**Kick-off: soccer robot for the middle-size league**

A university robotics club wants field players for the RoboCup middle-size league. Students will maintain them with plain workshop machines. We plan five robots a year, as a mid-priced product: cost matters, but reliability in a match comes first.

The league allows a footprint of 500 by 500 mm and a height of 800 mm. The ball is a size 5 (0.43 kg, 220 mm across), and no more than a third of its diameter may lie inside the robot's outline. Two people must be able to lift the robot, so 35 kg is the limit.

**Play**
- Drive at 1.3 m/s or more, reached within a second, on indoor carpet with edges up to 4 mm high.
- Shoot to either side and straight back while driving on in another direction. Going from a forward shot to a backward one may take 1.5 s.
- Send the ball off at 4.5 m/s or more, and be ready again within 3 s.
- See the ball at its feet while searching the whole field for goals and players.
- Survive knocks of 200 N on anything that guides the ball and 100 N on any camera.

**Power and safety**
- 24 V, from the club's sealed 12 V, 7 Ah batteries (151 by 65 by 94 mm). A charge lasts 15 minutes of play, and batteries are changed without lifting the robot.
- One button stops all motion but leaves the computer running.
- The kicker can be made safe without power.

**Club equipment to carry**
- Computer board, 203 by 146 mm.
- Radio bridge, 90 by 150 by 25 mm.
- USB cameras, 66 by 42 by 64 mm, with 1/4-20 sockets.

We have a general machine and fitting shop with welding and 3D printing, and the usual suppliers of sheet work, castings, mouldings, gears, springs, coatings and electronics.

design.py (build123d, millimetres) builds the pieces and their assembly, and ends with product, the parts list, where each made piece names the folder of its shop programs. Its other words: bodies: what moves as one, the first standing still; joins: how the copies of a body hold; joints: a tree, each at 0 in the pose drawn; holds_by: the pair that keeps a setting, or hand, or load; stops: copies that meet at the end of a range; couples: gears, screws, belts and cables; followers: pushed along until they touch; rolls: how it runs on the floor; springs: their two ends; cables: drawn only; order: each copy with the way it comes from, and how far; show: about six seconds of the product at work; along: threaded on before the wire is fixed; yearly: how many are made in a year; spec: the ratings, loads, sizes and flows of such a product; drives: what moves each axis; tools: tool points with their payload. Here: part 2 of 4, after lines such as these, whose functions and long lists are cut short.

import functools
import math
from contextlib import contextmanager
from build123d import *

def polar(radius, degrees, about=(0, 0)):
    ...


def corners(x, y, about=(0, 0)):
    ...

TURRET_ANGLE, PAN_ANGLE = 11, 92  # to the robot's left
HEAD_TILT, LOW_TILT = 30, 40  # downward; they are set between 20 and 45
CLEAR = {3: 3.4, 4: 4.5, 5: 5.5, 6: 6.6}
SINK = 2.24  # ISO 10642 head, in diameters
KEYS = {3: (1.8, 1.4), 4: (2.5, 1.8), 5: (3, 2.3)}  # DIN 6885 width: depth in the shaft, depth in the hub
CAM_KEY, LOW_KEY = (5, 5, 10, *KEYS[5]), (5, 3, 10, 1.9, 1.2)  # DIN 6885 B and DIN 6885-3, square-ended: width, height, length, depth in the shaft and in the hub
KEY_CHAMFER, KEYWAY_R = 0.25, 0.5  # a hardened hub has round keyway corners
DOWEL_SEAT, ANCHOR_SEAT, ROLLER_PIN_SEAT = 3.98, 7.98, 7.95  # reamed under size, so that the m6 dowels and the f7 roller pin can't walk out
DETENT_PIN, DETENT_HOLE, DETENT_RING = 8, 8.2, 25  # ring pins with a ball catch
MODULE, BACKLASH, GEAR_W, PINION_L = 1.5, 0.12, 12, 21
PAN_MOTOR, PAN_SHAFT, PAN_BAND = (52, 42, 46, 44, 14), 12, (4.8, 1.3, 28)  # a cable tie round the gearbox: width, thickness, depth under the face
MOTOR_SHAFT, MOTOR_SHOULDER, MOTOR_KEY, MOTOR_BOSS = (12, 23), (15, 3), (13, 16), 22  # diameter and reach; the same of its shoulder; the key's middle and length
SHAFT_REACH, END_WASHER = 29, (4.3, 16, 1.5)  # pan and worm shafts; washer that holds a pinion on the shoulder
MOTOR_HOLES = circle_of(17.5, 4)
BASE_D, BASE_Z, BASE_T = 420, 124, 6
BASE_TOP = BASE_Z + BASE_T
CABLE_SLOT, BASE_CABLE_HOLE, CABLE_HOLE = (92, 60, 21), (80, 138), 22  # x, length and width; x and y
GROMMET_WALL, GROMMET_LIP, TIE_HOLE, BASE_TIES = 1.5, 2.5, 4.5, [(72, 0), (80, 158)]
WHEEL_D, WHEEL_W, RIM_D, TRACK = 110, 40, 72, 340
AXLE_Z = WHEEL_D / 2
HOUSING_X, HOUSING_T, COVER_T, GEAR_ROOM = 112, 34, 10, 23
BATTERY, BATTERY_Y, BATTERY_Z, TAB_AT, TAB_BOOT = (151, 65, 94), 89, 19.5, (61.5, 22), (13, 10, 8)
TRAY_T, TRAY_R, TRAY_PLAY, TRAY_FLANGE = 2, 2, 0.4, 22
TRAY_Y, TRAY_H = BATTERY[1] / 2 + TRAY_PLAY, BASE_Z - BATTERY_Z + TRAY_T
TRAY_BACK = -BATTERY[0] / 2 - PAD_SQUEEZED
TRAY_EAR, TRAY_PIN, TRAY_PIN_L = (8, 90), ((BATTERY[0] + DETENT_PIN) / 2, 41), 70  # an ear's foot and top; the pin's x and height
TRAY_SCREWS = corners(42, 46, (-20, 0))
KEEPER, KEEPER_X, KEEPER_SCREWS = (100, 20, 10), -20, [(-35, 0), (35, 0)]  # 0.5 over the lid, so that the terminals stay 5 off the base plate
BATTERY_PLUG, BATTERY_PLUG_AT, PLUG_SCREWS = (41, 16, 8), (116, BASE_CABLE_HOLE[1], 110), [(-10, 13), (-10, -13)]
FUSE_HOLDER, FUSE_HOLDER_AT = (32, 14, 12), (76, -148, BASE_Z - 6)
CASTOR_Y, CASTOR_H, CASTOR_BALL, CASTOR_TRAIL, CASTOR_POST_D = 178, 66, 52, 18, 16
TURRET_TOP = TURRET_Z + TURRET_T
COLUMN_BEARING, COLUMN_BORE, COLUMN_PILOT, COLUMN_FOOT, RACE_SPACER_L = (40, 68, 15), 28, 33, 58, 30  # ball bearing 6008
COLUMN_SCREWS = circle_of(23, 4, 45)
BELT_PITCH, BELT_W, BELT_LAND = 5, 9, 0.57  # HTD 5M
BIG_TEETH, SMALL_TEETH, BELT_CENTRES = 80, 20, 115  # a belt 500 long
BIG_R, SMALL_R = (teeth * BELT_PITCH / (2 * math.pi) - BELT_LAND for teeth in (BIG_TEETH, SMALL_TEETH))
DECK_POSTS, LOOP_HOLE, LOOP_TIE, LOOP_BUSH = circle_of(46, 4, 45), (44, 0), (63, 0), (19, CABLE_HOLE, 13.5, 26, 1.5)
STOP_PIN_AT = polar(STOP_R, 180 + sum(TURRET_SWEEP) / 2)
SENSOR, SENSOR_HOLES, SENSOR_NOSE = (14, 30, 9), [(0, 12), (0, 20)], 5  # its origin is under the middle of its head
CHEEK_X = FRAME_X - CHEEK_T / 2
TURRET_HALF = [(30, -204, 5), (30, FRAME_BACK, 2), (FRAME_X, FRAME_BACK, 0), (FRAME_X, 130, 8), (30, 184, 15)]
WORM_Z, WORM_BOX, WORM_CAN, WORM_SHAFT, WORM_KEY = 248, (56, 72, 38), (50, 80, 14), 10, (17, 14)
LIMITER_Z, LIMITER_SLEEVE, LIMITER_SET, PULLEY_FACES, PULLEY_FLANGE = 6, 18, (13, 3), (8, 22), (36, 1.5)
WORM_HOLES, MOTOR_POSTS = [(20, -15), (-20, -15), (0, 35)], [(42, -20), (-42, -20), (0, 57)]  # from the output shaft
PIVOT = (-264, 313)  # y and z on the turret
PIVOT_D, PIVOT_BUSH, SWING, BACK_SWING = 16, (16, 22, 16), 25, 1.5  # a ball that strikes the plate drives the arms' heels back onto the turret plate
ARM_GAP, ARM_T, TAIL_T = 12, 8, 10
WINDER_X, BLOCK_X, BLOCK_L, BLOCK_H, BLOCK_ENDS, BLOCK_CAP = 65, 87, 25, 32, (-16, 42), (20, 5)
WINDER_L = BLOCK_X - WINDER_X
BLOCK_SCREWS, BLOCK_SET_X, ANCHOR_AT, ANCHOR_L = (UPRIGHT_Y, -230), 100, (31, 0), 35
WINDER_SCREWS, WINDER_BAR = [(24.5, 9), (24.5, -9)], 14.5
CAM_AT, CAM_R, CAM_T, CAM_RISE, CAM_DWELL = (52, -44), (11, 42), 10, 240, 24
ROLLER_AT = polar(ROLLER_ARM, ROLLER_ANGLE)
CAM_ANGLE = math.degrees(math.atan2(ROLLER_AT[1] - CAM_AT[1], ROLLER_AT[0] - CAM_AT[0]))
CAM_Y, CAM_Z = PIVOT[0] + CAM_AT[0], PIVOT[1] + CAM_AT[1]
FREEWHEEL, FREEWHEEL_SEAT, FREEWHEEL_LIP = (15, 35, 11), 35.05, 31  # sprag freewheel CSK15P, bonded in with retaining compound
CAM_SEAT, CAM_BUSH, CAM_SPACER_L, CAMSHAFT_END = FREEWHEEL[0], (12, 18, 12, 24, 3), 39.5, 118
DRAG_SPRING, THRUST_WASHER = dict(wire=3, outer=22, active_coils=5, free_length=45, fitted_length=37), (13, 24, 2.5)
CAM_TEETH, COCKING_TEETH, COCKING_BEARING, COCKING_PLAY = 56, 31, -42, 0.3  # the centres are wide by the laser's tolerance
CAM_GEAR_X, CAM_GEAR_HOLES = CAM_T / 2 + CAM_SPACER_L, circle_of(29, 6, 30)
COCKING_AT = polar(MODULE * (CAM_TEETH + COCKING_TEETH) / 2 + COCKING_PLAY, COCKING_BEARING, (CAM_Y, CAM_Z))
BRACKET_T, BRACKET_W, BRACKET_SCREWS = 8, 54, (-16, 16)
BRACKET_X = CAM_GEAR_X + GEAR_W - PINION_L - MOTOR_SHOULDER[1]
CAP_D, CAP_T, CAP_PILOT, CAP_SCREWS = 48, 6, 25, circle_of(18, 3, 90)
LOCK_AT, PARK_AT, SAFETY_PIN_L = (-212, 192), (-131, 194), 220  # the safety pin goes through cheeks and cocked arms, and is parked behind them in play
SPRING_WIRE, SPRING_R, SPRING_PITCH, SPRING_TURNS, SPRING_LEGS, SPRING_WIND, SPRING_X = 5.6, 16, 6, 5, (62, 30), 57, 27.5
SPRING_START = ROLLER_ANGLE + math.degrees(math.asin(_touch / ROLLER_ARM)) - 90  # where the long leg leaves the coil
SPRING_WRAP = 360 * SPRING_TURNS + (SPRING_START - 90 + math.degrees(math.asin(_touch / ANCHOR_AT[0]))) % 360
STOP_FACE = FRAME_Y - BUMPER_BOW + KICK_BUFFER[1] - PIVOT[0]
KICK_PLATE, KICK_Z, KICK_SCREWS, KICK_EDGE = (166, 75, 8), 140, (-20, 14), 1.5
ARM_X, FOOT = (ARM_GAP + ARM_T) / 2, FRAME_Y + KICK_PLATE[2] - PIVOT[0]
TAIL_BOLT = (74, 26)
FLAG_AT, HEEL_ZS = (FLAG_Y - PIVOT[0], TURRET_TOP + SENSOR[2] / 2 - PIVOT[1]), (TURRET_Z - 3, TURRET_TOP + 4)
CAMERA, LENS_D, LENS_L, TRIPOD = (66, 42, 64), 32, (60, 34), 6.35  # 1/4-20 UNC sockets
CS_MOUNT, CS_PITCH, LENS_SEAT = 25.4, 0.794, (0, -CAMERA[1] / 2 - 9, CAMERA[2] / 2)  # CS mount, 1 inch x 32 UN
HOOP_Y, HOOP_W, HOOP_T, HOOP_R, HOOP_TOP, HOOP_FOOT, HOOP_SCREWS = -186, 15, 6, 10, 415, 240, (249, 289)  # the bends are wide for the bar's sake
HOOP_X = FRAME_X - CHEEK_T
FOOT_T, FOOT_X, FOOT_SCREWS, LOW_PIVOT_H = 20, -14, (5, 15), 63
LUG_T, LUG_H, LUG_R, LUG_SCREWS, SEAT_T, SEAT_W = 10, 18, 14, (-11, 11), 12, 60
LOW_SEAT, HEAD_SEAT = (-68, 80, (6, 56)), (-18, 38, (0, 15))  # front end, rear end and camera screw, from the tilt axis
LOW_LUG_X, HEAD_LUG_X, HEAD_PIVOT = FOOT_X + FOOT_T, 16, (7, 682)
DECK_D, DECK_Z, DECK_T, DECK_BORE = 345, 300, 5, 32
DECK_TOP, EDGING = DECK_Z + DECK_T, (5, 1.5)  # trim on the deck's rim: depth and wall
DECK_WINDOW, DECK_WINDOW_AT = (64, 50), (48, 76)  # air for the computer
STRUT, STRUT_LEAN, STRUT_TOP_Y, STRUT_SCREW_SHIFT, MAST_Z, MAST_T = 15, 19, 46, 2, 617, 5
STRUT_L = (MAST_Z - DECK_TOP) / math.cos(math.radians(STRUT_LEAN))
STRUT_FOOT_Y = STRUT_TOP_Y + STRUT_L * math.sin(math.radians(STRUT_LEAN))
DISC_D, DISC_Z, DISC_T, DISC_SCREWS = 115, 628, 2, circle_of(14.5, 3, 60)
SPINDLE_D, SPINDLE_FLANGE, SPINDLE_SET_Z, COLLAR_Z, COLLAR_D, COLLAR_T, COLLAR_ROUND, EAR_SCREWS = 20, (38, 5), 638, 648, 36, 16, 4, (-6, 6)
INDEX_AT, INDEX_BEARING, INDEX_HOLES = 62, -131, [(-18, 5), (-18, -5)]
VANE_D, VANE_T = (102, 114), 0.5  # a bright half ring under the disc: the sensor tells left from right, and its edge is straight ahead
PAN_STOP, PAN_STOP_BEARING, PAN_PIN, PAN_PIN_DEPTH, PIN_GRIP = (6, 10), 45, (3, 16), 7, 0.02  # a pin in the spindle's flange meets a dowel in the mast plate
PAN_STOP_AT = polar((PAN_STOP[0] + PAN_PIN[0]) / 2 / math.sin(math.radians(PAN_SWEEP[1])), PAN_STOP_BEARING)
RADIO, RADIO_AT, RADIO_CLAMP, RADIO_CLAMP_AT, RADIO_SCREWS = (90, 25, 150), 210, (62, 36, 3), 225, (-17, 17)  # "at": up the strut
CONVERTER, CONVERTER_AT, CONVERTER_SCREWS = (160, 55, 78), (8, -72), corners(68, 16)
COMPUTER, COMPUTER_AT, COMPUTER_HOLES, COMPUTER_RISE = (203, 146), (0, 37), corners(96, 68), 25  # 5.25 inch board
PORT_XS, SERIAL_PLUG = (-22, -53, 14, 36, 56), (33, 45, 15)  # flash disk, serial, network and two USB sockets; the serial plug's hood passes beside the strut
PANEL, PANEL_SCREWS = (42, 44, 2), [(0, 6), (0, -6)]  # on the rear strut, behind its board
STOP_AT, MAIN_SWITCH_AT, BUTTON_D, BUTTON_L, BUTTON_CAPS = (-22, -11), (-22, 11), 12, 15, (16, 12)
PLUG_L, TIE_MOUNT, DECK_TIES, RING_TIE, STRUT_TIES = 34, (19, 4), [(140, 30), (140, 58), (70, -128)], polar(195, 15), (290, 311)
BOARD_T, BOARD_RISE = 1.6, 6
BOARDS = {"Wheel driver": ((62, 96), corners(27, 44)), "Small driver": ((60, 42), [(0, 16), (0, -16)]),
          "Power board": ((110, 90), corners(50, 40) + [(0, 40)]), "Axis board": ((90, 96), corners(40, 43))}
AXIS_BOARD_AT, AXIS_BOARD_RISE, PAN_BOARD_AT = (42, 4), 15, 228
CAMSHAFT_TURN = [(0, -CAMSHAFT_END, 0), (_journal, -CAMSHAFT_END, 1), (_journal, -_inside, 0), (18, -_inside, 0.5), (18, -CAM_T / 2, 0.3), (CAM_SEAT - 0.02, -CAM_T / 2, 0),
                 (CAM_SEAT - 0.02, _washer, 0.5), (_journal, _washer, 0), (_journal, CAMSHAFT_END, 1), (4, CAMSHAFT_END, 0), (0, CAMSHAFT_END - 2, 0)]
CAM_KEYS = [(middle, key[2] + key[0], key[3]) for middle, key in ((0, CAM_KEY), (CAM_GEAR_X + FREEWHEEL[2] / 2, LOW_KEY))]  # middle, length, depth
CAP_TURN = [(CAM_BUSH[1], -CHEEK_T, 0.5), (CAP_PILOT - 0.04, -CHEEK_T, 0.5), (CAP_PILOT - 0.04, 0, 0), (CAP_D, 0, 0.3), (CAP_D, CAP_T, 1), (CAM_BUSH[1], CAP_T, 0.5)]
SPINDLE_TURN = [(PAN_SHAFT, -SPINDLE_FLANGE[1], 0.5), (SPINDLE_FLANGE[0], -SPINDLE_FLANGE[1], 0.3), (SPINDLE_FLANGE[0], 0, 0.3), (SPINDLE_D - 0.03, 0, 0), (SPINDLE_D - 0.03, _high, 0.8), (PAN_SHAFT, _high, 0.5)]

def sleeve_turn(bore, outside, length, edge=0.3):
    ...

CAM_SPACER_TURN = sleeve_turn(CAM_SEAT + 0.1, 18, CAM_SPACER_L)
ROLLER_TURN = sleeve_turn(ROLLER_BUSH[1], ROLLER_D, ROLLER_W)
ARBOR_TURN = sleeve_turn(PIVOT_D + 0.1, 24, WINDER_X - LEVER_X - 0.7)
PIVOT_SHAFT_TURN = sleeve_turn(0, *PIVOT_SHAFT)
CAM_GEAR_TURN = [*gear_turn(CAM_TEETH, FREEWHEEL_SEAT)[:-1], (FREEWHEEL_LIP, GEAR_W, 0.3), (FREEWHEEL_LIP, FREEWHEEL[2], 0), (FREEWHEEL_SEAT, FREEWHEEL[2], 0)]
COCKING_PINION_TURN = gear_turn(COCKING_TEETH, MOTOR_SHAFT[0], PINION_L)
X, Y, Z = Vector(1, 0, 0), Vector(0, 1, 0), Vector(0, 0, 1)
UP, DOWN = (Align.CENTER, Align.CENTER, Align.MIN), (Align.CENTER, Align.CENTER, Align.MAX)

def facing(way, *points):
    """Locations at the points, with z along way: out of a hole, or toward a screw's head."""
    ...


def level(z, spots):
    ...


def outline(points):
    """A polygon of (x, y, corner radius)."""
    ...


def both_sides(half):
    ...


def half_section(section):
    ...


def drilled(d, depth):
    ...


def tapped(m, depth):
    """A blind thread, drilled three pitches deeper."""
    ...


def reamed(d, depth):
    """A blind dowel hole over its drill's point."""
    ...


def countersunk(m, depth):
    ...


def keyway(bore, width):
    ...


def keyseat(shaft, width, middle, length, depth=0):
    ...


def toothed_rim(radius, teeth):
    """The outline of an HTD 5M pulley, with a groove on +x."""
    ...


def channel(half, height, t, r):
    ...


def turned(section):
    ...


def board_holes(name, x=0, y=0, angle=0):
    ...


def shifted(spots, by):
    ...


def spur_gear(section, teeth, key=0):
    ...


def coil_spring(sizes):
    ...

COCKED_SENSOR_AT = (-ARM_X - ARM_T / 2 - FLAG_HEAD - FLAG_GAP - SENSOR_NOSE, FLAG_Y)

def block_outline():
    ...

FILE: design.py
def make_pivot_block():
    front = BLOCK_ENDS[0]
    with BuildPart() as block:
        extrude(block_outline(), BLOCK_L)
        for d, spots in ((PIVOT_D, [(0, 0)]), (CLEAR[5], WINDER_SCREWS)):  # H7, clear
            with Locations(*level(BLOCK_L, spots)):
                drilled(d, BLOCK_L)
        with Locations(*facing(Y, *[(y - PIVOT[0], BLOCK_H / 2, CHEEK_X - BLOCK_X) for y in BLOCK_SCREWS])):
            drilled(CLEAR[5], BLOCK_H)
        with Locations(*facing(-X, (front, 0, BLOCK_SET_X - BLOCK_X))):
            drilled(5, -front)  # M5
    return block.part


def make_winding_block():
    """It carries a spring's anchor and turns on the pivot shaft, by a bar in its cross hole, until it is screwed to the pivot block."""
    with BuildPart() as block:
        extrude(block_outline(), WINDER_L)
        for d, spot in ((PIVOT_D, (0, 0)), (ANCHOR_SEAT, ANCHOR_AT)):  # reamed
            with Locations((*spot, WINDER_L)):
                drilled(d, WINDER_L)
        with Locations(*level(WINDER_L, WINDER_SCREWS)):
            tapped(5, 16.5)
        with Locations(*facing(Y, (WINDER_BAR, BLOCK_H / 2, WINDER_L / 2))):
            drilled(DETENT_HOLE, BLOCK_H)
    return block.part


def make_block_cap():
    """Its hole lies on the origin."""
    length, thick = BLOCK_CAP
    with BuildPart() as cap:
        with BuildSketch():
            with Locations((BLOCK_X + BLOCK_L / 2 - CHEEK_X, PIVOT[0] + BLOCK_ENDS[1] - length / 2 - BLOCK_SCREWS[1])):
                RectangleRounded(BLOCK_L, length, 2)
            Circle(CLEAR[5] / 2, mode=Mode.SUBTRACT)
        extrude(amount=thick)
    return cap.part


def make_pivot_shaft():
    return turned(PIVOT_SHAFT_TURN)


def make_spring_arbor():
    return turned(ARBOR_TURN)


def on_leg(down, back, radius):
    """A corner of the leg, given as it hangs against the buffers."""
    return (*polar(STOP_FACE + back, SWING, polar(down, SWING - 90)), radius)


def on_heel(z, radius):
    """A corner of the heel, given as it lies against the turret plate's edge."""
    return (*polar(TURRET_HALF[0][1] - PIVOT[0], -BACK_SWING, polar(z - PIVOT[1], 90 - BACK_SWING)), radius)


TAIL = [(65, -2, 12), (86, 22, 6), (76, 39, 6), (22, 17, 30), (-17, 17, 8)]


def lever_plate(shape, thickness):
    with BuildPart() as plate:
        extrude(outline(shape), thickness)
        for d, spot in ((PIVOT_BUSH[1], (0, 0)), (ROLLER_PIN_SEAT, ROLLER_AT), (CLEAR[5], TAIL_BOLT)):  # reamed, reamed, clear
            with Locations((*spot, thickness)):
                drilled(d, thickness)
    return plate.part


def make_kick_arm():
    middle = KICK_Z - PIVOT[1]
    leg = [(-17, -17, 8), on_leg(36, -8, 20), on_leg(64, -8, 30), on_leg(86, 0, 20), on_leg(114, 0, 6), (FOOT, middle + 33, 0), (FOOT, middle - 30, 0), (FOOT + 17, middle - 30, 4), (FOOT + 17, middle + 21, 15),
           on_heel(HEEL_ZS[0], 2), on_heel(HEEL_ZS[1], 6), on_leg(130, 19, 14), on_leg(96, 18, 30), on_leg(72, 8, 30), on_leg(14, 5, 8)]
    with BuildPart() as arm:
        add(lever_plate(leg + TAIL, ARM_T))
        with Locations(*facing(-X, *[(FOOT, middle + z, ARM_T / 2) for z in KICK_SCREWS])):
            tapped(4, 10)
        for d, spot in ((4, FLAG_AT), (DETENT_PIN + 0.5, (LOCK_AT[0] - PIVOT[0], LOCK_AT[1] - PIVOT[1]))):  # M4, clear
            with Locations((*spot, ARM_T)):
                drilled(d, ARM_T)
    return arm.part


def make_tail_plate():
    return lever_plate([(-17, -17, 8), (20, -17, 8), (30, -6, 10)] + TAIL, TAIL_T)


def make_kick_plate():
    with BuildPart() as plate:
        with BuildSketch():
            RectangleRounded(*KICK_PLATE[:2], 4)
        extrude(amount=KICK_PLATE[2])
        chamfer(plate.edges().group_by(Axis.Z)[-1], KICK_EDGE)  # its lower edge strikes the ball
        with Locations(*[(s * ARM_X, y, KICK_PLATE[2]) for s in (1, -1) for y in KICK_SCREWS]):
            countersunk(4, KICK_PLATE[2])
    return plate.part


def make_roller():
    return turned(ROLLER_TURN)


def make_cam():
    """The flat lies on +x; turning anticlockwise, the roller climbs the ramp, drops onto the flat, and falls off its lip."""
    low, high = CAM_R[0], CAM_R[1] / math.cos(math.radians(CAM_DWELL / 2))
    spiral = lambda share: polar(high - (high - low) * share, CAM_DWELL / 2 + CAM_RISE * share)
    lip, foot = polar(high, -CAM_DWELL / 2), polar(low, -CAM_DWELL / 2)
    with BuildPart() as cam:
        with BuildSketch() as shape:
            with BuildLine():
                Line(lip, spiral(0))
                for k in range(9):
                    ThreePointArc(*[spiral((k + part) / 9) for part in (0, 0.5, 1)])
                RadiusArc(spiral(1), foot, -low)
                Line(foot, lip)
            make_face()
            for corner, radius in ((foot, 6), (lip, 1.5), (spiral(0), 6)):
                fillet(shape.vertices().sort_by_distance((*corner, 0))[0], radius)
            Circle(CAM_SEAT / 2, mode=Mode.SUBTRACT)
        extrude(amount=CAM_T)
        keyway(CAM_SEAT, 5)
        root = CAM_SEAT / 2 + KEYS[5][1]
        fillet(cam.edges().filter_by(Axis.Z).filter_by_position(Axis.X, root - 0.01, root + 0.01).filter_by_position(Axis.Y, -3, 3), KEYWAY_R)
    return cam.part


def make_camshaft():
    with BuildPart() as shaft:
        revolve(half_section(CAMSHAFT_TURN), Axis.Z)
        for seat in CAM_KEYS:
            keyseat(CAM_SEAT, 5, *seat)
    return shaft.part


def make_cam_spacer():
    return turned(CAM_SPACER_TURN)


def make_drag_spring():
    return coil_spring(DRAG_SPRING)


def make_cam_gear():
    with BuildPart() as gear:
        add(spur_gear(CAM_GEAR_TURN, CAM_TEETH))
        with Locations(*level(GEAR_W, CAM_GEAR_HOLES)):
            drilled(10, GEAR_W)
    return gear.part


def make_cocking_pinion():
    return spur_gear(COCKING_PINION_TURN, COCKING_TEETH, key=4)


def make_bearing_cap():
    with BuildPart() as cap:
        revolve(half_section(CAP_TURN), Axis.Z)
        with Locations(*level(CAP_T, CAP_SCREWS)):
            drilled(CLEAR[4], CAP_T)
    return cap.part


def make_motor_bracket():
    foot, half = TURRET_TOP - COCKING_AT[1], BRACKET_W / 2
    with BuildPart() as bracket:
        extrude(outline(both_sides([(half, foot, 0), (half, half, half - 7)])), BRACKET_T)
        with Locations((0, 0, BRACKET_T)):
            drilled(MOTOR_BOSS, BRACKET_T)
        with Locations(*level(BRACKET_T, MOTOR_HOLES)):
            countersunk(4, BRACKET_T)
        with Locations(*facing(-Y, *[(x, foot, BRACKET_T / 2) for x in BRACKET_SCREWS])):
            tapped(4, 12)
    return bracket.part


def spring_path(hand):
    """Long leg, coil and short leg; the coil climbs along z for hand 1, and falls for -1."""
    rise = hand * SPRING_PITCH * SPRING_WRAP / 360
    coil = Edge.make_helix(SPRING_PITCH, abs(rise), SPRING_R, normal=(0, 0, 1), lefthand=True).rotate(Axis.Z, SPRING_START)
    if hand < 0:
        coil = coil.mirror(Plane.XY)
    legs = [Vector(*polar(SPRING_LEGS[0], SPRING_START + 90)), Vector(*polar(SPRING_LEGS[1], SPRING_START - SPRING_WRAP - 90))]
    return coil @ 0 + legs[0], coil, coil @ 1 + legs[1]


def torsion_spring(hand):
    start, coil, end = spring_path(hand)
    with BuildPart() as spring:
        with BuildSketch(Plane(coil @ 0, z_dir=coil % 0)):
            Circle(SPRING_WIRE / 2)
        sweep(path=coil, is_frenet=True)
        for root, tip in ((coil @ 0, start), (coil @ 1, end)):
            face = spring.faces().filter_by(GeomType.PLANE).sort_by_distance(root)[0]
            extrude(face, (tip - root).length, dir=(tip - root).normalized())
    return spring.part


def make_left_spring():
    return torsion_spring(1)


def make_right_spring():
    return torsion_spring(-1)


# ======== Camera mounts
def make_hoop():
    """Its top lies on z = 0."""
    with BuildPart() as hoop:
        extrude(Plane.XZ.rotated((0, 180, 0)) * channel(HOOP_X - HOOP_T, HOOP_TOP - HOOP_FOOT, HOOP_T, HOOP_R), HOOP_W / 2, both=True)
        with Locations(*[(FOOT_X + x, 0) for x in FOOT_SCREWS]):
            drilled(CLEAR[4], HOOP_T)
        for side in (1, -1):
            with Locations(*facing(side * X, *[(side * HOOP_X, 0, z - HOOP_TOP) for z in HOOP_SCREWS])):
                drilled(4, HOOP_T)  # M4
    return hoop.part


def make_camera_foot():
    base = -LOW_PIVOT_H
    with BuildPart() as foot:
        extrude(outline([(-8, base, 0), (14, base, 0), (38, base + 24, 10), (8, 18, 12), (-18, 3, 12), (14, base + 28, 5), (-8, base + 20, 3)]), FOOT_T)
        with Locations((0, 0, FOOT_T)):
            drilled(CLEAR[6], FOOT_T)
        with Locations(*facing(-Y, *[(0, base, z) for z in FOOT_SCREWS])):
            tapped(4, 12)
    return foot.part


def make_tilt_lug():
    with BuildPart() as lug:
        extrude(outline(both_sides([(LUG_R - 2, -LUG_R, 10), (18, LUG_H, 0)])), LUG_T)
        with Locations((0, 0, LUG_T)):
            drilled(6, LUG_T)  # M6
        with Locations(*facing(Y, *[(x, LUG_H, LUG_T / 2) for x in LUG_SCREWS])):
            tapped(4, 11)
    return lug.part


def camera_seat(front, rear, camera, lug_x, spare=()):
    with BuildPart() as seat:
        extrude(outline(both_sides([(SEAT_W / 2, front, 3), (SEAT_W / 2, rear, 3)])), SEAT_T)
        with Locations((*camera, SEAT_T)):
            drilled(6.8, SEAT_T)  # 1/4 inch camera screw
        with Locations(*[(lug_x + LUG_T / 2, y, SEAT_T) for y in LUG_SCREWS]):
            countersunk(4, SEAT_T)
        for spot in spare:
            with Locations((*spot, SEAT_T)):
                drilled(CLEAR[4], SEAT_T)
    return seat.part


def make_low_seat():
    return camera_seat(*LOW_SEAT, LOW_LUG_X, spare=[(0, -32), (-19, -56), (19, -56)])


def make_head_seat():
    return camera_seat(*HEAD_SEAT, HEAD_LUG_X)


def make_head_ear():
    base = COLLAR_Z - HEAD_PIVOT[1]
    middle = -HEAD_PIVOT[0]
    with BuildPart() as ear:
        extrude(outline([(middle - 12, base, 2), (middle + 12, base, 2), (17, -6, 10), (11, 13, 10), (-17, 13, 12)]), LUG_T)
        with Locations((0, 0, LUG_T)):
            drilled(CLEAR[6], LUG_T)
        with Locations(*[(middle + x, base + COLLAR_T / 2, LUG_T) for x in EAR_SCREWS]):
            drilled(CLEAR[4], LUG_T)
    return ear.part


def make_head_collar():
    reach = HEAD_LUG_X + LUG_T
    with BuildPart() as collar:
        with BuildSketch() as shape:
            Circle(COLLAR_D / 2)
            Rectangle(reach, 24, align=(Align.MIN, Align.CENTER))
            fillet(shape.vertices().filter_by(lambda v: 5 < v.X < reach - 1), 8)
            Circle(SPINDLE_D / 2, mode=Mode.SUBTRACT)
        extrude(amount=COLLAR_T)
        fillet(collar.faces().sort_by(Axis.Z)[-1].outer_wire().edges(), COLLAR_ROUND)
        with Locations(*facing(X, *[(reach, y, COLLAR_T / 2) for y in EAR_SCREWS])):
            tapped(4, 11)
        with Locations(*facing(-X, (-COLLAR_D / 2, 0, COLLAR_T / 2))):
            drilled(5, COLLAR_D / 2)  # M5
    return collar.part


PAN_PIN_SEAT = Rot(0, 0, PAN_STOP_BEARING) * facing(-X, (-SPINDLE_FLANGE[0] / 2, 0, -SPINDLE_FLANGE[1] / 2))[0]


def make_pan_spindle():
    with BuildPart() as spindle:
        revolve(half_section(SPINDLE_TURN), Axis.Z)
        with Locations(*DISC_SCREWS):
            drilled(3, SPINDLE_FLANGE[1])  # M3
        with Locations(*facing(X, (SPINDLE_D / 2, 0, SPINDLE_SET_Z - DISC_Z))):
            drilled(4, SPINDLE_D / 2)  # M4
        with Locations(PAN_PIN_SEAT):
            reamed(PAN_PIN[0] - PIN_GRIP, PAN_PIN_DEPTH)
        with Locations((1 - SPINDLE_D / 2, 0, COLLAR_Z - DISC_Z + 3)):
            Box(2, SPINDLE_D, 10, align=(Align.MAX, Align.CENTER, Align.MIN), mode=Mode.SUBTRACT)  # flat for the collar's screw
    return spindle.part


def make_index_disc():
    with BuildPart() as disc:
        with BuildSketch():
            Circle(DISC_D / 2)
            Circle(SPINDLE_D / 2 + 0.1, mode=Mode.SUBTRACT)
            with Locations(*DISC_SCREWS):
                Circle(CLEAR[3] / 2, mode=Mode.SUBTRACT)
        extrude(amount=DISC_T)
    return disc.part


def make_index_vane():
    with BuildPart() as vane:
        with BuildSketch():
            Circle(VANE_D[1] / 2)
            Circle(VANE_D[0] / 2, mode=Mode.SUBTRACT)
            Rectangle(DISC_D, DISC_D, align=(Align.CENTER, Align.MAX), mode=Mode.SUBTRACT)
        extrude(amount=VANE_T)
    return vane.part


# ======== Deck and mast
def make_deck():
    with BuildPart() as deck:
        with BuildSketch():
            Circle(DECK_D / 2)
            Circle(DECK_BORE / 2, mode=Mode.SUBTRACT)
            with Locations(LOOP_HOLE):
                Circle(CABLE_HOLE / 2, mode=Mode.SUBTRACT)
            with Locations(*corners(*DECK_WINDOW_AT)[::2]):
                RectangleRounded(*DECK_WINDOW, 10, mode=Mode.SUBTRACT)
        extrude(amount=DECK_T)
        with Locations(*level(DECK_T, DECK_POSTS), *facing(-Z, *[(0, s * (STRUT_FOOT_Y - STRUT_SCREW_SHIFT), 0) for s in (1, -1)])):
            countersunk(5, DECK_T)
        with Locations(*facing(-Z, *level(0, shifted(CONVERTER_SCREWS, CONVERTER_AT)))):
            countersunk(4, DECK_T)
        for d, spots in ((3, shifted(COMPUTER_HOLES, COMPUTER_AT)), (5, [STOP_PIN_AT]), (TIE_HOLE, [LOOP_TIE])):  # M3, M5, clear
            with Locations(*level(DECK_T, spots)):
                drilled(d, DECK_T)
    return deck.part


def make_strut():
    """Along z; it leans toward +y when its mitred ends lie level."""
    plumb, across = Z.rotate(Axis.X, STRUT_LEAN), Y.rotate(Axis.X, STRUT_LEAN)
    mitre = STRUT / 2 * math.tan(math.radians(STRUT_LEAN))
    with BuildPart() as strut:
        with BuildSketch(Plane.YZ):
            Polygon((-STRUT / 2, -mitre), (STRUT / 2, mitre), (STRUT / 2, STRUT_L + mitre), (-STRUT / 2, STRUT_L - mitre), align=None)
        extrude(amount=STRUT / 2, both=True)
        with Locations(*facing(-plumb, across * STRUT_SCREW_SHIFT), *facing(plumb, Z * STRUT_L - across * STRUT_SCREW_SHIFT)):
            tapped(5, 12.5)
        with Locations(*facing(Y, *[(0, STRUT / 2, PAN_BOARD_AT + z) for _, z in BOARDS["Small driver"][1]]), *facing(-Y, *[(0, -STRUT / 2, PAN_BOARD_AT + z) for _, z in PANEL_SCREWS])):
            tapped(3, 7)
    return strut.part


def make_mast_plate():
    with BuildPart() as plate:
        with BuildSketch():
            RectangleRounded(54, 2 * STRUT_TOP_Y + 22, 5)
            with Locations(Rot(0, 0, INDEX_BEARING)):
                RectangleRounded(INDEX_AT - 11, 22, 2, align=(Align.MIN, Align.CENTER))
        extrude(amount=MAST_T)
        with Locations((0, 0, MAST_T)):
            drilled(MOTOR_BOSS, MAST_T)
        with Locations(*level(MAST_T, MOTOR_HOLES)):
            countersunk(4, MAST_T)
        with Locations(*[(0, s * (STRUT_TOP_Y + STRUT_SCREW_SHIFT), MAST_T) for s in (1, -1)]):
            drilled(CLEAR[5], MAST_T)
        with Locations(*[Vector(INDEX_AT + x, y, MAST_T).rotate(Axis.Z, INDEX_BEARING) for x, y in INDEX_HOLES]):
            drilled(3, MAST_T)  # M3
        with Locations((*PAN_STOP_AT, MAST_T)):
            drilled(PAN_STOP[0] - PIN_GRIP, MAST_T)  # reamed
    return plate.part


def make_radio_clamp():
    with BuildPart() as clamp:
        with BuildSketch():
            RectangleRounded(*RADIO_CLAMP[:2], 2)
            with Locations(*[(x, 0) for x in RADIO_SCREWS]):
                Circle(CLEAR[4] / 2, mode=Mode.SUBTRACT)
        extrude(amount=RADIO_CLAMP[2])
    return clamp.part


def make_switch_panel():
    with BuildPart() as panel:
        with BuildSketch():
            with Locations((STRUT / 2, 0)):
                RectangleRounded(*PANEL[:2], 4, align=(Align.MAX, Align.CENTER))
            with Locations(STOP_AT, MAIN_SWITCH_AT):
                Circle(BUTTON_D / 2 + 0.2, mode=Mode.SUBTRACT)
            with Locations(*PANEL_SCREWS):
                Circle(CLEAR[3] / 2, mode=Mode.SUBTRACT)
        extrude(amount=PANEL[2])
    return panel.part

def bare_board(name):
    size, holes = BOARDS[name]
    with BuildPart() as board:
        with BuildSketch():
            Rectangle(*size)
            with Locations(*holes):
                Circle(1.6, mode=Mode.SUBTRACT)
        extrude(amount=BOARD_T)
    return board.part


def make_wheel_driver():
    return bare_board("Wheel driver")


def make_small_driver():
    return bare_board("Small driver")


def make_power_board():
    return bare_board("Power board")


def make_axis_board():
    return bare_board("Axis board")


# ======== Bought parts
SCREW_STANDARD = {"Cap": "ISO4762", "Button": "ISO7380", "Countersunk": "ISO10642", "Pan": "ISO7045", "Set": "ISO4026"}
CAP_HEAD, HEX_KEY = {3: 5.5, 4: 7, 5: 8.5, 6: 10, TRIPOD: 9.5}, {3: 2.5, 4: 3, 5: 4, 6: 5, TRIPOD: 4.76}


def make_screw(kind, m, length):
    head, tip = {"Cap": [(CAP_HEAD[m], 0, 0), (CAP_HEAD[m], m, 0.08 * m), (0, m, 0)],
                 "Button": [(1.9 * m, 0, 0), (1.9 * m, 0.08 * m, 0), (0, 0.08 * m, 0)],
                 "Pan": [(5.6, 0, 0), (5.6, 2.4, 1), (0, 2.4, 0)],
                 "Countersunk": [(SINK * m, 0, 0), (0, 0, 0)],
                 "Set": [(0, 0, 0)]}[kind], [(0, -length, 0), (m, -length, 0.12 * m)]
    top = 0.55 * m if kind == "Button" else head[-1][1]
    with BuildPart() as screw:
        revolve(half_section([*tip, (m, -(SINK - 1) * m / 2 if kind == "Countersunk" else 0, 0), *head]), Axis.Z)
        if kind == "Button":
            with BuildSketch(Plane.XZ):
                with BuildLine():
                    Polyline((0.4 * m, top), (0, top), (0, 0.08 * m), (0.95 * m, 0.08 * m))
                    RadiusArc((0.95 * m, 0.08 * m), (0.4 * m, top), -1.1 * m)
                make_face()
            revolve(axis=Axis.Z)
        with BuildSketch(Plane.XY.offset(top)):
            if kind == "Pan":
                Rectangle(3, 0.8)
                Rectangle(0.8, 3)
            else:
                RegularPolygon((HEX_KEY[m] if kind == "Cap" else m / 2 if kind == "Set" else 0.62 * m) / 2, 6, major_radius=False)
        extrude(amount=-0.45 * m, mode=Mode.SUBTRACT)
    return screw.part


def make_ring(bore, outside, length, edge=0.3):
    """Dowels, bushes, washers and spacer sleeves."""
    return turned(sleeve_turn(bore, outside, length, edge))


def make_bearing_ring(bore, outside, width, inner):
    split = bore + 0.32 * (outside - bore)
    return make_ring(bore, split, width) if inner else make_ring(split + 0.6, outside, width)


def make_flanged_bush(bore, outside, length, flange, thick):
    return turned([(bore, thick - length, 0.4), (outside, thick - length, 0.4), (outside, 0, 0), (flange, 0, 0), (flange, thick, 0.4), (bore, thick, 0.4)])


def make_freewheel(inner):
    bore, width = FREEWHEEL[0], FREEWHEEL[2]
    with BuildPart() as ring:
        add(make_bearing_ring(*FREEWHEEL, inner))
        Box(bore / 2 + LOW_KEY[4], LOW_KEY[0], width, align=(Align.MIN, Align.CENTER, Align.MIN), mode=Mode.SUBTRACT)
    return ring.part


def make_grommet(length, width, plate):
    """It lines a hole or slot in a plate whose underside is z = 0."""
    with BuildPart() as grommet:
        for more, low, high, mode in ((0, 0, plate, Mode.ADD), (GROMMET_LIP, -GROMMET_WALL, 0, Mode.ADD), (GROMMET_LIP, plate, plate + GROMMET_WALL, Mode.ADD),
                                      (-GROMMET_WALL, -GROMMET_WALL, plate + GROMMET_WALL, Mode.SUBTRACT)):
            with BuildSketch(Plane.XY.offset(low)):
                SlotOverall(length + 2 * more, width + 2 * more, rotation=90) if length > width else Circle(width / 2 + more)
            extrude(amount=high - low, mode=mode)
    return grommet.part


def make_square_key(width, high, length):
    with BuildPart() as key:
        Box(length, width, high, align=UP)
        chamfer(key.edges().group_by(Axis.Z)[-1], KEY_CHAMFER + 0.1)
    return key.part


def make_detent_pin(grip):
    """Its shoulder seats on z = 0."""
    r, tip = DETENT_PIN / 2, -grip - 8.5
    with BuildPart() as pin:
        revolve(half_section([(0, tip, 0), (DETENT_PIN, tip, 1.2), (DETENT_PIN, 0, 0), (12, 0, 0.3), (12, 2.5, 0.3), (0, 2.5, 0)]), Axis.Z)
        Box(4, 7, 11.5, align=UP)
        with Locations((0, 0, 20)):
            Torus(DETENT_RING / 2 - 0.9, 0.9, rotation=(90, 0, 0))
        with Locations((0, r - 0.85, -grip - 1.5)):
            Sphere(1.5)  # sprung ball
    return pin.part


def make_deck_edging():
    (deep, wall), rim = EDGING, DECK_D
    inner, outer = rim - 2 * deep, rim + 2 * wall
    return turned([(inner, -wall, 0.5), (outer, -wall, 1), (outer, DECK_T + wall, 1), (inner, DECK_T + wall, 0.5), (inner, DECK_T, 0), (rim, DECK_T, 0), (rim, 0, 0), (inner, 0, 0)])


def make_cable_tie():
    d, (wide, thick, _) = PAN_MOTOR[0], PAN_BAND
    with BuildPart() as tie:
        add(make_ring(d, d + 2 * thick, wide))
        with Locations((0, d / 2 + 0.5, wide / 2)):
            Box(8, 5, 8, align=(Align.CENTER, Align.MIN, Align.CENTER))
    return tie.part


def make_key(width, length):
    with BuildPart() as key:
        with BuildSketch():
            SlotOverall(length, width)
        extrude(amount=width)
        chamfer(key.edges().group_by(Axis.Z)[-1], KEY_CHAMFER)
    return key.part


def make_nut(bore, flats, height):
    with BuildPart() as nut:
        with BuildSketch():
            RegularPolygon(flats / 2, 6, major_radius=False)
            Circle(bore / 2, mode=Mode.SUBTRACT)
        extrude(amount=height)
    return nut.part


def make_nylon_insert_nut(m, flats, hexagon, high):
    with BuildPart() as nut:
        add(make_nut(m, flats, hexagon))
        revolve(half_section([(m, hexagon, 0), (flats - 0.5, hexagon, 0), (flats - 0.5, high, 0.5), (m, high, 0)]), Axis.Z)
    return nut.part


def make_lock_nut():
    with BuildPart() as nut:
        revolve(half_section([(COLUMN_BEARING[0], 0, 0), (58, 0, 3), (58, 9, 0.5), (COLUMN_BEARING[0], 9, 0)]), Axis.Z)
        with PolarLocations(29, 4):
            Box(5, 6, 9, align=UP, mode=Mode.SUBTRACT)
    return nut.part


def make_standoff(length):
    with BuildPart() as standoff:
        revolve(half_section(sleeve_turn(0, 0.59 * 11, length, 0.44)), Axis.Z)
        with BuildSketch():
            RegularPolygon(2.75, 6, major_radius=False, rotation=30)
        extrude(amount=length, mode=Mode.INTERSECT)
        revolve(half_section([(0, -6, 0), (3, -6, 0.3), (3, -0.75, 0), (2.35, -0.75, 0), (2.35, 0, 0), (0, 0, 0)]), Axis.Z)
        with Locations((0, 0, length)):
            drilled(3, min(length - 1.5, 6))
    return standoff.part


def make_buffer(d, height, stud, long):
    return turned([(0, -long, 0), (stud, -long, 0.4), (stud, 0, 0), (d, 0, 0), (d, height, 1), (0, height, 0)])


def make_gearmotor(box_d, box_l, can_d, can_l, encoder, shaft=MOTOR_SHOULDER[0], backstop=()):
    end = -box_l - can_l
    with BuildPart() as motor:
        Cylinder(box_d / 2, box_l, align=DOWN)
        Cylinder(can_d / 2, -end, align=DOWN)
        chamfer(motor.edges().group_by(Axis.Z)[0], 1)
        with BuildSketch(Plane.XY.offset(-11), Plane.XY.offset(3 - box_l)):
            Circle(box_d / 2)
            Circle(box_d / 2 - 0.5, mode=Mode.SUBTRACT)
        extrude(amount=0.8, mode=Mode.SUBTRACT)  # joints of the gearbox
        Cylinder(MOTOR_BOSS / 2 - 0.02, 2.5, align=UP)
        with Locations((0, 0, end)):
            Cylinder(can_d * 0.45 if encoder else 7, encoder or 2, align=DOWN)  # brake and encoder, or rear bearing
            if backstop:
                Cylinder(backstop[0] / 2, backstop[1], align=DOWN)
        with Locations((0, 9, end - encoder)):
            Box(16, 6, 5, align=DOWN)  # keyed socket
        with Locations(*MOTOR_HOLES):
            drilled(4, 9)
        with Locations((0, 0, 2.5)):
            drilled(shaft + 0.2, 10.5)
    return motor.part


def make_motor_shaft():
    (d, reach), (collar, shoulder) = MOTOR_SHAFT, MOTOR_SHOULDER
    with BuildPart() as shaft:
        revolve(half_section([(0, -8, 0), (collar, -8, 0), (collar, shoulder, 0), (d - 0.02, shoulder, 0), (d - 0.02, reach, 0.4), (0, reach, 0)]), Axis.Z)
        keyseat(d, 4, *MOTOR_KEY)
        with Locations((0, 0, reach)):
            drilled(4, 10)
    return shaft.part


def plain_shaft(d):
    return turned([(0, -8, 0), (d - 0.02, -8, 0), (d - 0.02, SHAFT_REACH, 0.4), (0, SHAFT_REACH, 0)])


def make_pan_shaft():
    with BuildPart() as shaft:
        add(plain_shaft(PAN_SHAFT))
        with Locations((PAN_SHAFT / 2 - 1, 0, 5)):
            Box(2, PAN_SHAFT, SHAFT_REACH, align=(Align.MIN, Align.CENTER, Align.MIN), mode=Mode.SUBTRACT)
    return shaft.part


def make_worm_shaft():
    with BuildPart() as shaft:
        add(plain_shaft(WORM_SHAFT))
        keyseat(WORM_SHAFT, 3, *WORM_KEY)
    return shaft.part


def make_worm_motor():
    (width, length, high), (can_d, can_l, encoder) = WORM_BOX, WORM_CAN
    with BuildPart() as motor:
        with BuildSketch():
            with Locations((0, 9)):
                RectangleRounded(width, length, 6)
        extrude(amount=-high)
        with Locations(*facing(-X, (-width / 2 + 6, 24, -high / 2 - 7))):
            Cylinder(can_d / 2, can_l + 6, align=UP)
            Cylinder(can_d * 0.42, can_l + 6 + encoder, align=UP)
        with Locations(*WORM_HOLES):
            drilled(5, 10)
        drilled(WORM_SHAFT + 0.2, 8)
    return motor.part


def make_torque_limiter():
    """Hub, linings, disc spring and adjusting nut."""
    (low, high), (hub, screw) = PULLEY_FACES, LIMITER_SET
    with BuildPart() as limiter:
        revolve(half_section([(WORM_SHAFT, 0, 0.3), (2 * hub, 0, 0.5), (2 * hub, low - 2, 0), (32, low - 2, 0), (32, low, 0), (LIMITER_SLEEVE, low, 0), (LIMITER_SLEEVE, high, 0),
                              (32, high, 0), (32, high + 4, 1), (LIMITER_SLEEVE, high + 5, 0), (LIMITER_SLEEVE, high + 10, 0.5), (WORM_SHAFT, high + 10, 0.3)]), Axis.Z)
        with Locations((0, 0, high + 4)):
            add(make_nut(LIMITER_SLEEVE - 1, 24, 5))
        keyway(WORM_SHAFT, 3)
        with Locations(*facing(Y, (0, hub, screw))):
            drilled(4, hub)
    return limiter.part


def make_motor_pulley():
    (low, high), (flange, thick), rim = PULLEY_FACES, PULLEY_FLANGE, toothed_rim(SMALL_R, SMALL_TEETH)
    with BuildPart() as pulley:
        extrude(Plane.XY.offset(low) * rim, high - low, dir=Z)
        with Locations((0, 0, low), (0, 0, high - thick)):
            Cylinder(flange / 2, thick, align=UP)
        with Locations((0, 0, high)):
            drilled(LIMITER_SLEEVE + 0.06, high)
    return pulley.part


def make_belt():
    lean = math.degrees(math.asin((BIG_R - SMALL_R) / BELT_CENTRES))
    with BuildPart() as belt:
        for back, mode in ((1.75, Mode.ADD), (0, Mode.SUBTRACT)):
            big, small = [[polar(r + back, a, (0, y)) for a in (lean, turn, 180 - lean)] for r, y, turn in ((BIG_R, 0, -90), (SMALL_R, BELT_CENTRES, 90))]
            with BuildSketch():
                with BuildLine():
                    ThreePointArc(*big), ThreePointArc(*small)
                    Line(big[0], small[0]), Line(big[2], small[2])
                make_face()
            extrude(amount=BELT_W, mode=mode)
    return belt.part


def make_tyre():
    with BuildPart() as tyre:
        Cylinder(WHEEL_D / 2, WHEEL_W, align=UP)
        fillet(tyre.edges().filter_by(GeomType.CIRCLE), 8)
        Cylinder(RIM_D / 2, WHEEL_W, align=UP, mode=Mode.SUBTRACT)
    return tyre.part


def make_castor_stem():
    return turned([(0, -20, 0), (8, -20, 0), (8, -3, 0), (15, -3, 0), (15, 0, 0), (8, 0, 0), (8, 15, 0.8), (0, 15, 0)])


def make_castor_hood():
    """The stem's collar seats on z = 0; the ball trails toward -y."""
    r, centre = CASTOR_BALL / 2, (0, -CASTOR_TRAIL, CASTOR_BALL / 2 - CASTOR_H)
    with BuildPart() as hood:
        with Locations(centre):
            Sphere(r + 3)
            with Locations((0, 0, -16)):
                Box(80, 80, 40, align=DOWN, mode=Mode.SUBTRACT)
            with Locations((34, 0, 0)):
                Box(80, 80, 80, mode=Mode.SUBTRACT)  # the ball is bare on one side
        with Locations((0, 0, -3.2)):
            Cylinder(8, 24, align=DOWN)
        with Locations(centre):
            Sphere(r + 1, mode=Mode.SUBTRACT)
            Cylinder(3, 2 * r + 1, rotation=(0, 90, 0))
            Cylinder(3, r + 2, rotation=(0, 90, 0), align=DOWN)
        drilled(8.1, 20.1)
    return hood.part


def make_castor_ball():
    with BuildPart() as ball:
        Sphere(CASTOR_BALL / 2)
        Cylinder(3.05, CASTOR_BALL, mode=Mode.SUBTRACT)
    return ball.part


def make_battery():
    with BuildPart() as battery:
        Box(*BATTERY, align=UP)
        fillet(battery.edges(), 3)
        with Locations(*[(TAB_AT[0], s * TAB_AT[1], BATTERY[2]) for s in (1, -1)]):
            Box(9, 6.3, 5, align=UP)  # 6.3 tabs
    return battery.part


def make_terminal_boot():
    with BuildPart() as boot:
        Box(*TAB_BOOT, align=UP)
        fillet(boot.edges().group_by(Axis.Z)[-1], 1.5)
        Box(9, 6.26, 5, align=UP, mode=Mode.SUBTRACT)  # it grips the 6.3 tab
    return boot.part


def make_proximity_switch():
    width, length, high = SENSOR
    with BuildPart() as switch:
        with Locations((0, length / 2 - SENSOR_NOSE, 0)):
            Box(width, length, 6, align=UP)
        Box(width, 2 * SENSOR_NOSE, high, align=UP)
        with Locations(*level(6, SENSOR_HOLES)):
            drilled(3.2, 6)
    return switch.part


def make_index_sensor():
    with BuildPart() as sensor:
        with Locations((0, 0, 7)):
            Box(20, 20, 24, align=DOWN)
        chamfer(sensor.edges(), 1)
        with Locations((sum(VANE_D) / 4 - INDEX_AT, 0, DISC_Z - VANE_T - 1.5 - MAST_Z)):
            Box(4, 8, 4, align=DOWN)  # its eye, under the vane
        with Locations((-16, 0, 0)):
            Box(14, 18, 3, align=DOWN)
        with Locations(*INDEX_HOLES):
            drilled(3.2, 3)
    return sensor.part


def make_camera():
    width, depth, high = CAMERA
    with BuildPart() as camera:
        for z, taper in ((0, 3), (high / 2, 0), (high, 3)):  # the case bellies out round the lens mount
            with BuildSketch(Plane.XY.offset(z)):
                add(outline(both_sides([(width / 2 - taper / 3, taper - depth / 2, 11), (width / 2 - taper / 3, depth / 2, 7)])))
        loft()
        fillet(camera.edges().group_by(Axis.Z)[0] + camera.edges().group_by(Axis.Z)[-1], 3)
        with Locations(*facing(-Y, (0, 4 - depth / 2, high / 2))):
            Cone(26, 23, 7, align=UP)
            Cylinder(21, 13, align=UP)  # back-focus ring round the CS mount
        with Locations(*facing(-Y, LENS_SEAT)):
            drilled(CS_MOUNT, 6)
        with Locations((0, depth / 2, 20)):
            Box(44, 8, 16, mode=Mode.SUBTRACT)  # socket recess
        with BuildSketch(Plane.XY.offset(high - 4)):
            Rectangle(2 * width, 2 * depth)
            add(outline(both_sides([(width / 2 - 1.4, 3.2 - depth / 2, 10.5), (width / 2 - 1.4, depth / 2 - 0.5, 6.5)])), mode=Mode.SUBTRACT)
        extrude(amount=0.6, mode=Mode.SUBTRACT)  # seam of the lid
        with Locations((0, 0, high)):
            Cone(7.5, 6, 1.5, align=UP)
        with Locations((0, 0, high + 1.5)):
            drilled(TRIPOD, 8)
        with Locations(*facing(-Z, (0, 0, 0))):
            drilled(TRIPOD, 8)
    return camera.part


def make_lens(length):
    seams = range(12, length - 10, 14)
    grooves = [point for z in seams for point in ((LENS_D - 1, z, 0), (LENS_D - 3, z, 0), (LENS_D - 3, z + 1.2, 0), (LENS_D - 1, z + 1.2, 0))]
    with BuildPart() as lens:
        revolve(half_section([(0, -4, 0), (CS_MOUNT, -4, 0.4), (CS_MOUNT, 0, 0), (LENS_D - 1, 0, 0.5), *grooves, (LENS_D - 1, length - 12, 0), (LENS_D + 1, length - 12, 0.5), (LENS_D + 1, length, 0.8),
                              (LENS_D - 3, length, 0), (LENS_D - 10, length - 5, 0), (0, length - 3, 0)]), Axis.Z)
        with Locations(*[(0, 0, z - 5) for z in seams]):
            with PolarLocations(LENS_D / 2 - 1, 3, 60):
                Cylinder(1.25, 3, rotation=(0, 90, 0))  # screws of the setting rings
    return lens.part


def make_radio():
    """Its back lies on y = 0."""
    width, depth, high = RADIO
    with BuildPart() as radio:
        Box(width, depth, high, align=(Align.CENTER, Align.MIN, Align.CENTER))
        fillet(radio.edges(), 4)
        for side in (1, -1):
            with Locations((side * (width / 2 + 7), 10, -52)):
                Cylinder(4.5, 110, align=UP)  # aerial
                with Locations((-5 * side, 0, 6)):
                    Box(10, 8, 8)
        with Locations(*facing(-Y, *[(x, 0, z) for x in (-34, -27, 27, 34) for z in range(-60, -10, 10)])):
            drilled(3, 2)  # vents
        with Locations(*facing(-Y, *[(x, 0, RADIO_CLAMP_AT - RADIO_AT) for x in RADIO_SCREWS])):
            drilled(4, 9)
    return radio.part


TRANSFORMER_X = 42


def make_converter():
    length, depth, high = CONVERTER
    with BuildPart() as case:
        Box(length, depth, high, align=UP)
        fillet(case.edges().filter_by(Axis.Y), 2)
        with Locations((TRANSFORMER_X, -depth / 2, 6)):
            Box(50, 60, high - 9, align=UP, mode=Mode.SUBTRACT)  # open bay of the transformer
        with BuildSketch(Plane.XZ.offset(depth / 2)):
            with Locations((-42, high / 2)):
                with GridLocations(15, 7, 2, 9):
                    Rectangle(12, 3.5)
        extrude(amount=-6, mode=Mode.SUBTRACT)
        with BuildSketch(Plane.YZ.offset(length / 2)):
            with Locations((0, high / 2 + 4)):
                with HexLocations(4, 5, 6):
                    Circle(2.6)
        extrude(amount=-6, mode=Mode.SUBTRACT)
        with Locations(*[(x, 12, high) for x in (8 - length / 2, length / 2 - 8)]):
            Cone(2.8, 2, 1.6, align=UP)  # cover screws
        with Locations((length / 2, 14, 2)):
            Box(12, 20, 10, align=UP)  # input terminals
        with Locations((-8, depth / 2, 42)):
            Box(53, 14, 12, align=UP)  # output terminals
        with Locations(*facing(-Z, *level(0, CONVERTER_SCREWS))):
            drilled(4, 7)
    return case.part


def make_transformer():
    with BuildPart() as coil:
        Box(36, 30, 64, align=UP)
        fillet(coil.edges().filter_by(Axis.X), 8)
    return coil.part


def make_computer():
    with BuildPart() as board:
        Box(*COMPUTER, BOARD_T, align=UP)
        with Locations((-20, -59, 0)):
            Box(24, 9, 9, align=UP)  # power socket
        with Locations(*level(0, board_holes("Axis board", *AXIS_BOARD_AT))):
            Cylinder(3, 5, align=DOWN)  # threaded inserts for the stacked board
        with Locations(*level(BOARD_T, board_holes("Axis board", *AXIS_BOARD_AT))):
            drilled(3, BOARD_T + 5)
        with Locations(*level(BOARD_T, COMPUTER_HOLES)):
            drilled(3.2, BOARD_T)
    return board.part


def make_processor_sink():
    with BuildPart() as sink:
        Box(54, 54, 30, align=UP)
        with Locations((0, 0, 6)):
            with GridLocations(6, 1, 8, 1):
                Box(3.6, 54, 24, align=UP, mode=Mode.SUBTRACT)
    return sink.part


def make_computer_ports():
    """USB, network and serial sockets, and the flash disk."""
    with BuildPart() as ports:
        with Locations((-2.5, 0)):
            Box(135, 14, 2, align=UP)
        for x, (width, high) in zip(PORT_XS, ((18, 30), (31, 13), (17, 14), (16, 16), (16, 16))):
            with Locations((x, 0, 0)):
                Box(width, 14, high, align=UP)
            with Locations((x, 7, 4)):
                Box(width - 3, 8, 7, align=UP, mode=Mode.SUBTRACT)
    return ports.part


def make_serial_plug():
    """A hooded 9-way D-sub plug; the hood begins on y = 0."""
    width, length, high = SERIAL_PLUG
    with BuildPart() as plug:
        extrude(outline(both_sides([(width / 2, 0, 1), (width / 2, 22, 4), (6, length, 2)])), high / 2, both=True)
        Box(28, 4, 7, align=(Align.CENTER, Align.MAX, Align.CENTER))
    return plug.part


def make_tie_mount():
    side, high = TIE_MOUNT
    with BuildPart() as mount:
        with BuildSketch():
            RectangleRounded(side, side, 2)
        extrude(amount=1.5)
        Box(11, 11, high, align=UP)
        with Locations((0, 0, 1.5)):
            Box(11, 4, 1.5, align=UP, mode=Mode.SUBTRACT)
        with Locations((0, 0, high)):
            drilled(3.2, high)
    return mount.part


def make_inline_plug():
    """A mated pair of keyed housings, along z."""
    with BuildPart() as plug:
        Box(12, 8, PLUG_L)
        Box(14, 10, 14, align=UP)
        with Locations((0, 5.5, 0)):
            Box(4, 3, 16)  # latch
    return plug.part


def make_battery_plug():
    """A mated pair of two-pole housings, along x; the inner one has a foot."""
    length, width, high = BATTERY_PLUG
    rise = BASE_Z - BATTERY_PLUG_AT[2]
    with BuildPart() as plug:
        Box(*BATTERY_PLUG)
        fillet(plug.edges().filter_by(Axis.X), 1)
        with Locations((0, 0, -high / 2)):
            Box(length, 0.8, 1.6, mode=Mode.SUBTRACT)
        with Locations((PLUG_SCREWS[0][0], 0, rise)):
            Box(16, width - 2, rise, align=DOWN)
            Box(16, width + 18, 3, align=DOWN)
        with Locations(*level(rise, PLUG_SCREWS)):
            drilled(CLEAR[3], 3)
    return plug.part


def make_fuse_holder():
    """Its leads lie along x, and its cap opens downward."""
    with BuildPart() as holder:
        Box(*FUSE_HOLDER)
        with Locations((0, 0, -FUSE_HOLDER[2] / 2)):
            Box(FUSE_HOLDER[0] - 3, FUSE_HOLDER[1] - 1, 16, align=DOWN)
        fillet(holder.edges().filter_by(Axis.Z), 2)
    return holder.part


def make_push_button(cap):
    """Its bezel seats on z = 0."""
    return turned([(0, -BUTTON_L, 0), (BUTTON_D - 2, -BUTTON_L, 0.5), (BUTTON_D - 2, -9, 0), (BUTTON_D, -9, 0.4), (BUTTON_D, 0, 0), (15, 0, 0), (15, 2, 0.5),
                   (8, 2, 0), (8, 5, 0), (cap, 5, 0.5), (cap, 10, 1.5), (0, 11.5, 0)])


# ======== Build list: every copy, the body it moves with, and the way it goes in
PLACES, SCREWS, JOINS, BENCHES = {}, {}, [], [[]]
BODIES = {"base": []}


def along(place, way=Z):
    return [round(v, 5) + 0 for v in (place * Pos(way)).position - place.position]


def point(place, *at):
    return [round(v, 3) + 0 for v in (place * Pos(*at or (0, 0, 0))).position]


def copy_of(piece, body, place):
    PLACES.setdefault(piece, []).append(place)
    BODIES.setdefault(body, []).append(name := f"{piece}-{len(PLACES[piece])}")
    return name


def step(names, way=None, travel=0):
    BENCHES[-1].append({"put": names, "from": way, "travel": travel} if BENCHES[-1] else {"put": names})


def fit(piece, body, place, way=Z, travel=60, pressed=None):
    """One copy; way, in the piece's own axes, is where it comes from."""
    step([name := copy_of(piece, body, place)], along(place, way), travel)
    JOINS.extend([name, other, "press"] for other in pressed or ())
    return name


def fit_unit(parts, way=Z, travel=60):
    """The (piece, body, place) parts of one bought unit."""
    step(names := [copy_of(*part) for part in parts], along(parts[0][2], way), travel)
    return names


def fit_all(piece, body, frame, places, travel=30):
    names, ways = [], {}
    for place in places:
        names.append(copy_of(piece, body, frame * place))
        ways.setdefault(tuple(along(frame * place)), []).append(names[-1])
    for way, group in ways.items():
        step(group, list(way), travel)
    return names


def screw(kind, m, length, body, frame, way, *heads, clear=5):
    SCREWS[piece := f"{kind} screw M{m}x{length}"] = f"{SCREW_STANDARD[kind]} M{m}x{length}"
    return fit_all(piece, body, frame, facing(way, *heads), length + clear)


@contextmanager
def bench(name, frame, way, travel):
    """What is built aside, and then goes in as one."""
    BENCHES.append([])
    yield
    steps = BENCHES.pop()
    BENCHES[-1].append({"group": name, "steps": steps})
    first = not any("put" in s for s in BENCHES[-1])
    BENCHES[-1].append({"put": ["@" + name]} if first else {"put": ["@" + name], "from": along(frame, way.normalized()), "travel": travel})


def side_on(x, y, z, way=X):
    """A flat piece standing fore and aft, or a round one lying across."""
    return Plane((x, y, z), x_dir=Y, z_dir=way).location


def spin(degrees):
    return Rot(0, 0, degrees)


def meshed(bearing, gear_angle, gear_teeth, pinion_teeth):
    """The angle at which a pinion on that bearing from its gear meshes."""
    return bearing + 180 + (180 - (gear_angle - bearing) * gear_teeth) / pinion_teeth


def fit_key(piece, body, shaft, d, width, middle, depth=0):
    return fit(piece, body, shaft * Plane((d / 2 - (depth or KEYS[width][0]), 0, middle), x_dir=Z, z_dir=X).location, travel=10)


def fit_bearing(size, outer_body, inner_body, place, way, seat, travel=60):
    outer, inner = fit_unit([(f"Bearing {size} outer", outer_body, place), (f"Bearing {size} inner", inner_body, place)], way, travel)
    JOINS.append([outer, seat, "press"])
    return inner


def fit_gearmotor(name, body, rotor, face, angle, plate_t, length, pinion=None):
    """A pinion goes on the key, hub first, and the end screw holds it against the shaft's shoulder."""
    shaft = face * spin(angle)
    with bench(rotor + " and shaft", face, -Z, 45):
        fit_unit([(name, body, face), (name + " shaft", rotor, shaft)])
        if pinion:
            fit_key("Key 4x16", rotor, shaft, MOTOR_SHAFT[0], 4, MOTOR_KEY[0])
    screw("Countersunk", 4, length, body, face, Z, *level(plate_t, MOTOR_HOLES))
    if pinion:
        end = shaft * Pos(0, 0, MOTOR_SHOULDER[1] + PINION_L)
        fit(pinion, rotor, end * Rot(180, 0, 0), -Z, 25)
        fit("End washer", rotor, end, travel=10)
        screw("Button", 4, 10, rotor, end, Z, (0, 0, END_WASHER[2]))


def fit_board(name, place, rise=BOARD_RISE):
    holes = BOARDS[name][1]
    fit_all(f"Standoff {rise}", "base", place, facing(Z, *level(0, holes)), 12)
    fit(name, "base", place * Pos(0, 0, rise), travel=20)
    screw("Pan", 3, 5, "base", place, Z, *level(rise + BOARD_T, holes), clear=25)


def fit_grommets(piece, plate, z, *spots):
    JOINS.extend([name, plate, "snap"] for name in fit_all(piece, "base", FLOOR, facing(Z, *level(z, spots)), 12))


def fit_switch(piece, body, place, length):
    fit(piece, body, place, travel=20)
    screw("Pan", 3, length, body, place, Z, *level(6, SENSOR_HOLES))


def fit_detent_pin(piece, body, shoulder, grip, *walls):
    pin = fit(piece, body, shoulder, travel=grip + 10)
    JOINS.extend([pin, wall, "snap"] for wall in walls)


def fit_castor(end, body, place):
    ball = place * side_on(0, -CASTOR_TRAIL, CASTOR_BALL / 2 - CASTOR_H)
    fit_unit([("Castor stem", body, place), ("Castor hood", end + " castor", place), ("Castor ball", end + " ball", ball)], -Z, 25)


def fit_camera(body, tilt, seat, sizes, lug_x, lens):
    name = fit("Tilt lug", body, tilt * side_on(lug_x, 0, 0))
    fit(seat, body, tilt * Pos(0, 0, LUG_H), travel=20)
    screw("Countersunk", 4, 20, body, tilt, Z, *[(lug_x + LUG_T / 2, y, LUG_H + SEAT_T) for y in LUG_SCREWS])
    camera = tilt * Pos(*sizes[2], LUG_H + SEAT_T)
    fit(body.capitalize(), body, camera, travel=40)
    fit(lens, body, camera * facing(-Y, LENS_SEAT)[0], travel=10)
    fit_all("Camera screw", body, tilt, facing(-Z, (*sizes[2], LUG_H)), 25)
    return name


FLOOR, TURRET, HEAD = Location(), spin(TURRET_ANGLE), spin(PAN_ANGLE)
DRIVES = {"left": side_on(HOUSING_X, 0, AXLE_Z), "right": spin(180) * side_on(HOUSING_X, 0, AXLE_Z)}
LEVER = TURRET * side_on(0, *PIVOT)
CAMSHAFT = TURRET * side_on(0, CAM_Y, CAM_Z) * spin(CAM_ANGLE)
COCKING = TURRET * side_on(BRACKET_X, *COCKING_AT)
COCKED_SWITCH = TURRET * Pos(*COCKED_SENSOR_AT, TURRET_TOP) * spin(90)
WORM = TURRET * Pos(0, BELT_CENTRES, WORM_Z)
LOW_CAMERA = TURRET * Pos(0, HOOP_Y, HOOP_TOP + LOW_PIVOT_H) * Rot(LOW_TILT, 0, 0)
HEAD_CAMERA = HEAD * Pos(0, *HEAD_PIVOT) * Rot(HEAD_TILT, 0, 0)
FRONT_STRUT, REAR_STRUT = (spin(a) * Pos(0, -STRUT_FOOT_Y, DECK_TOP) * Rot(-STRUT_LEAN, 0, 0) for a in (0, 180))

# ---- Base
fit("Base plate", "base", Pos(0, 0, BASE_Z))
fit_grommets("Base grommet", "Base plate-1", BASE_Z, BASE_CABLE_HOLE)
fit_grommets("Slot grommet", "Base plate-1", BASE_Z, (CABLE_SLOT[0], 0), (-CABLE_SLOT[0], 0))
fit("Column", "base", Pos(0, 0, BASE_TOP), travel=20)
screw("Cap", 5, 16, "base", FLOOR, -Z, *level(BASE_Z, COLUMN_SCREWS))
TRAYS = {end: Pos(0, y, BATTERY_Z - TRAY_T) for end, y in (("rear", BATTERY_Y), ("front", -BATTERY_Y))}
for end, tray in TRAYS.items():
    keeper = tray * Pos(KEEPER_X, 0, TRAY_H - KEEPER[2])
    fit("Battery keeper", "base", keeper, -Z, 15)
    screw("Countersunk", 4, 16, "base", keeper, -Z, *level(0, KEEPER_SCREWS))
    with bench(end + " tray", FLOOR, -Z, 20):
        halves = [fit("Battery tray", "base", tray), fit("Tray half", "base", tray, -Y, 15)]
        pad = fit("Battery pad", "base", tray * side_on(TRAY_BACK, 0, sum(TRAY_EAR) / 2), travel=180)
        JOINS.extend([[*halves, "weld"], *[[pad, half, "glue"] for half in halves]])
    screw("Button", 4, 8, "base", tray, -Z, *level(TRAY_H - TRAY_T, TRAY_SCREWS))
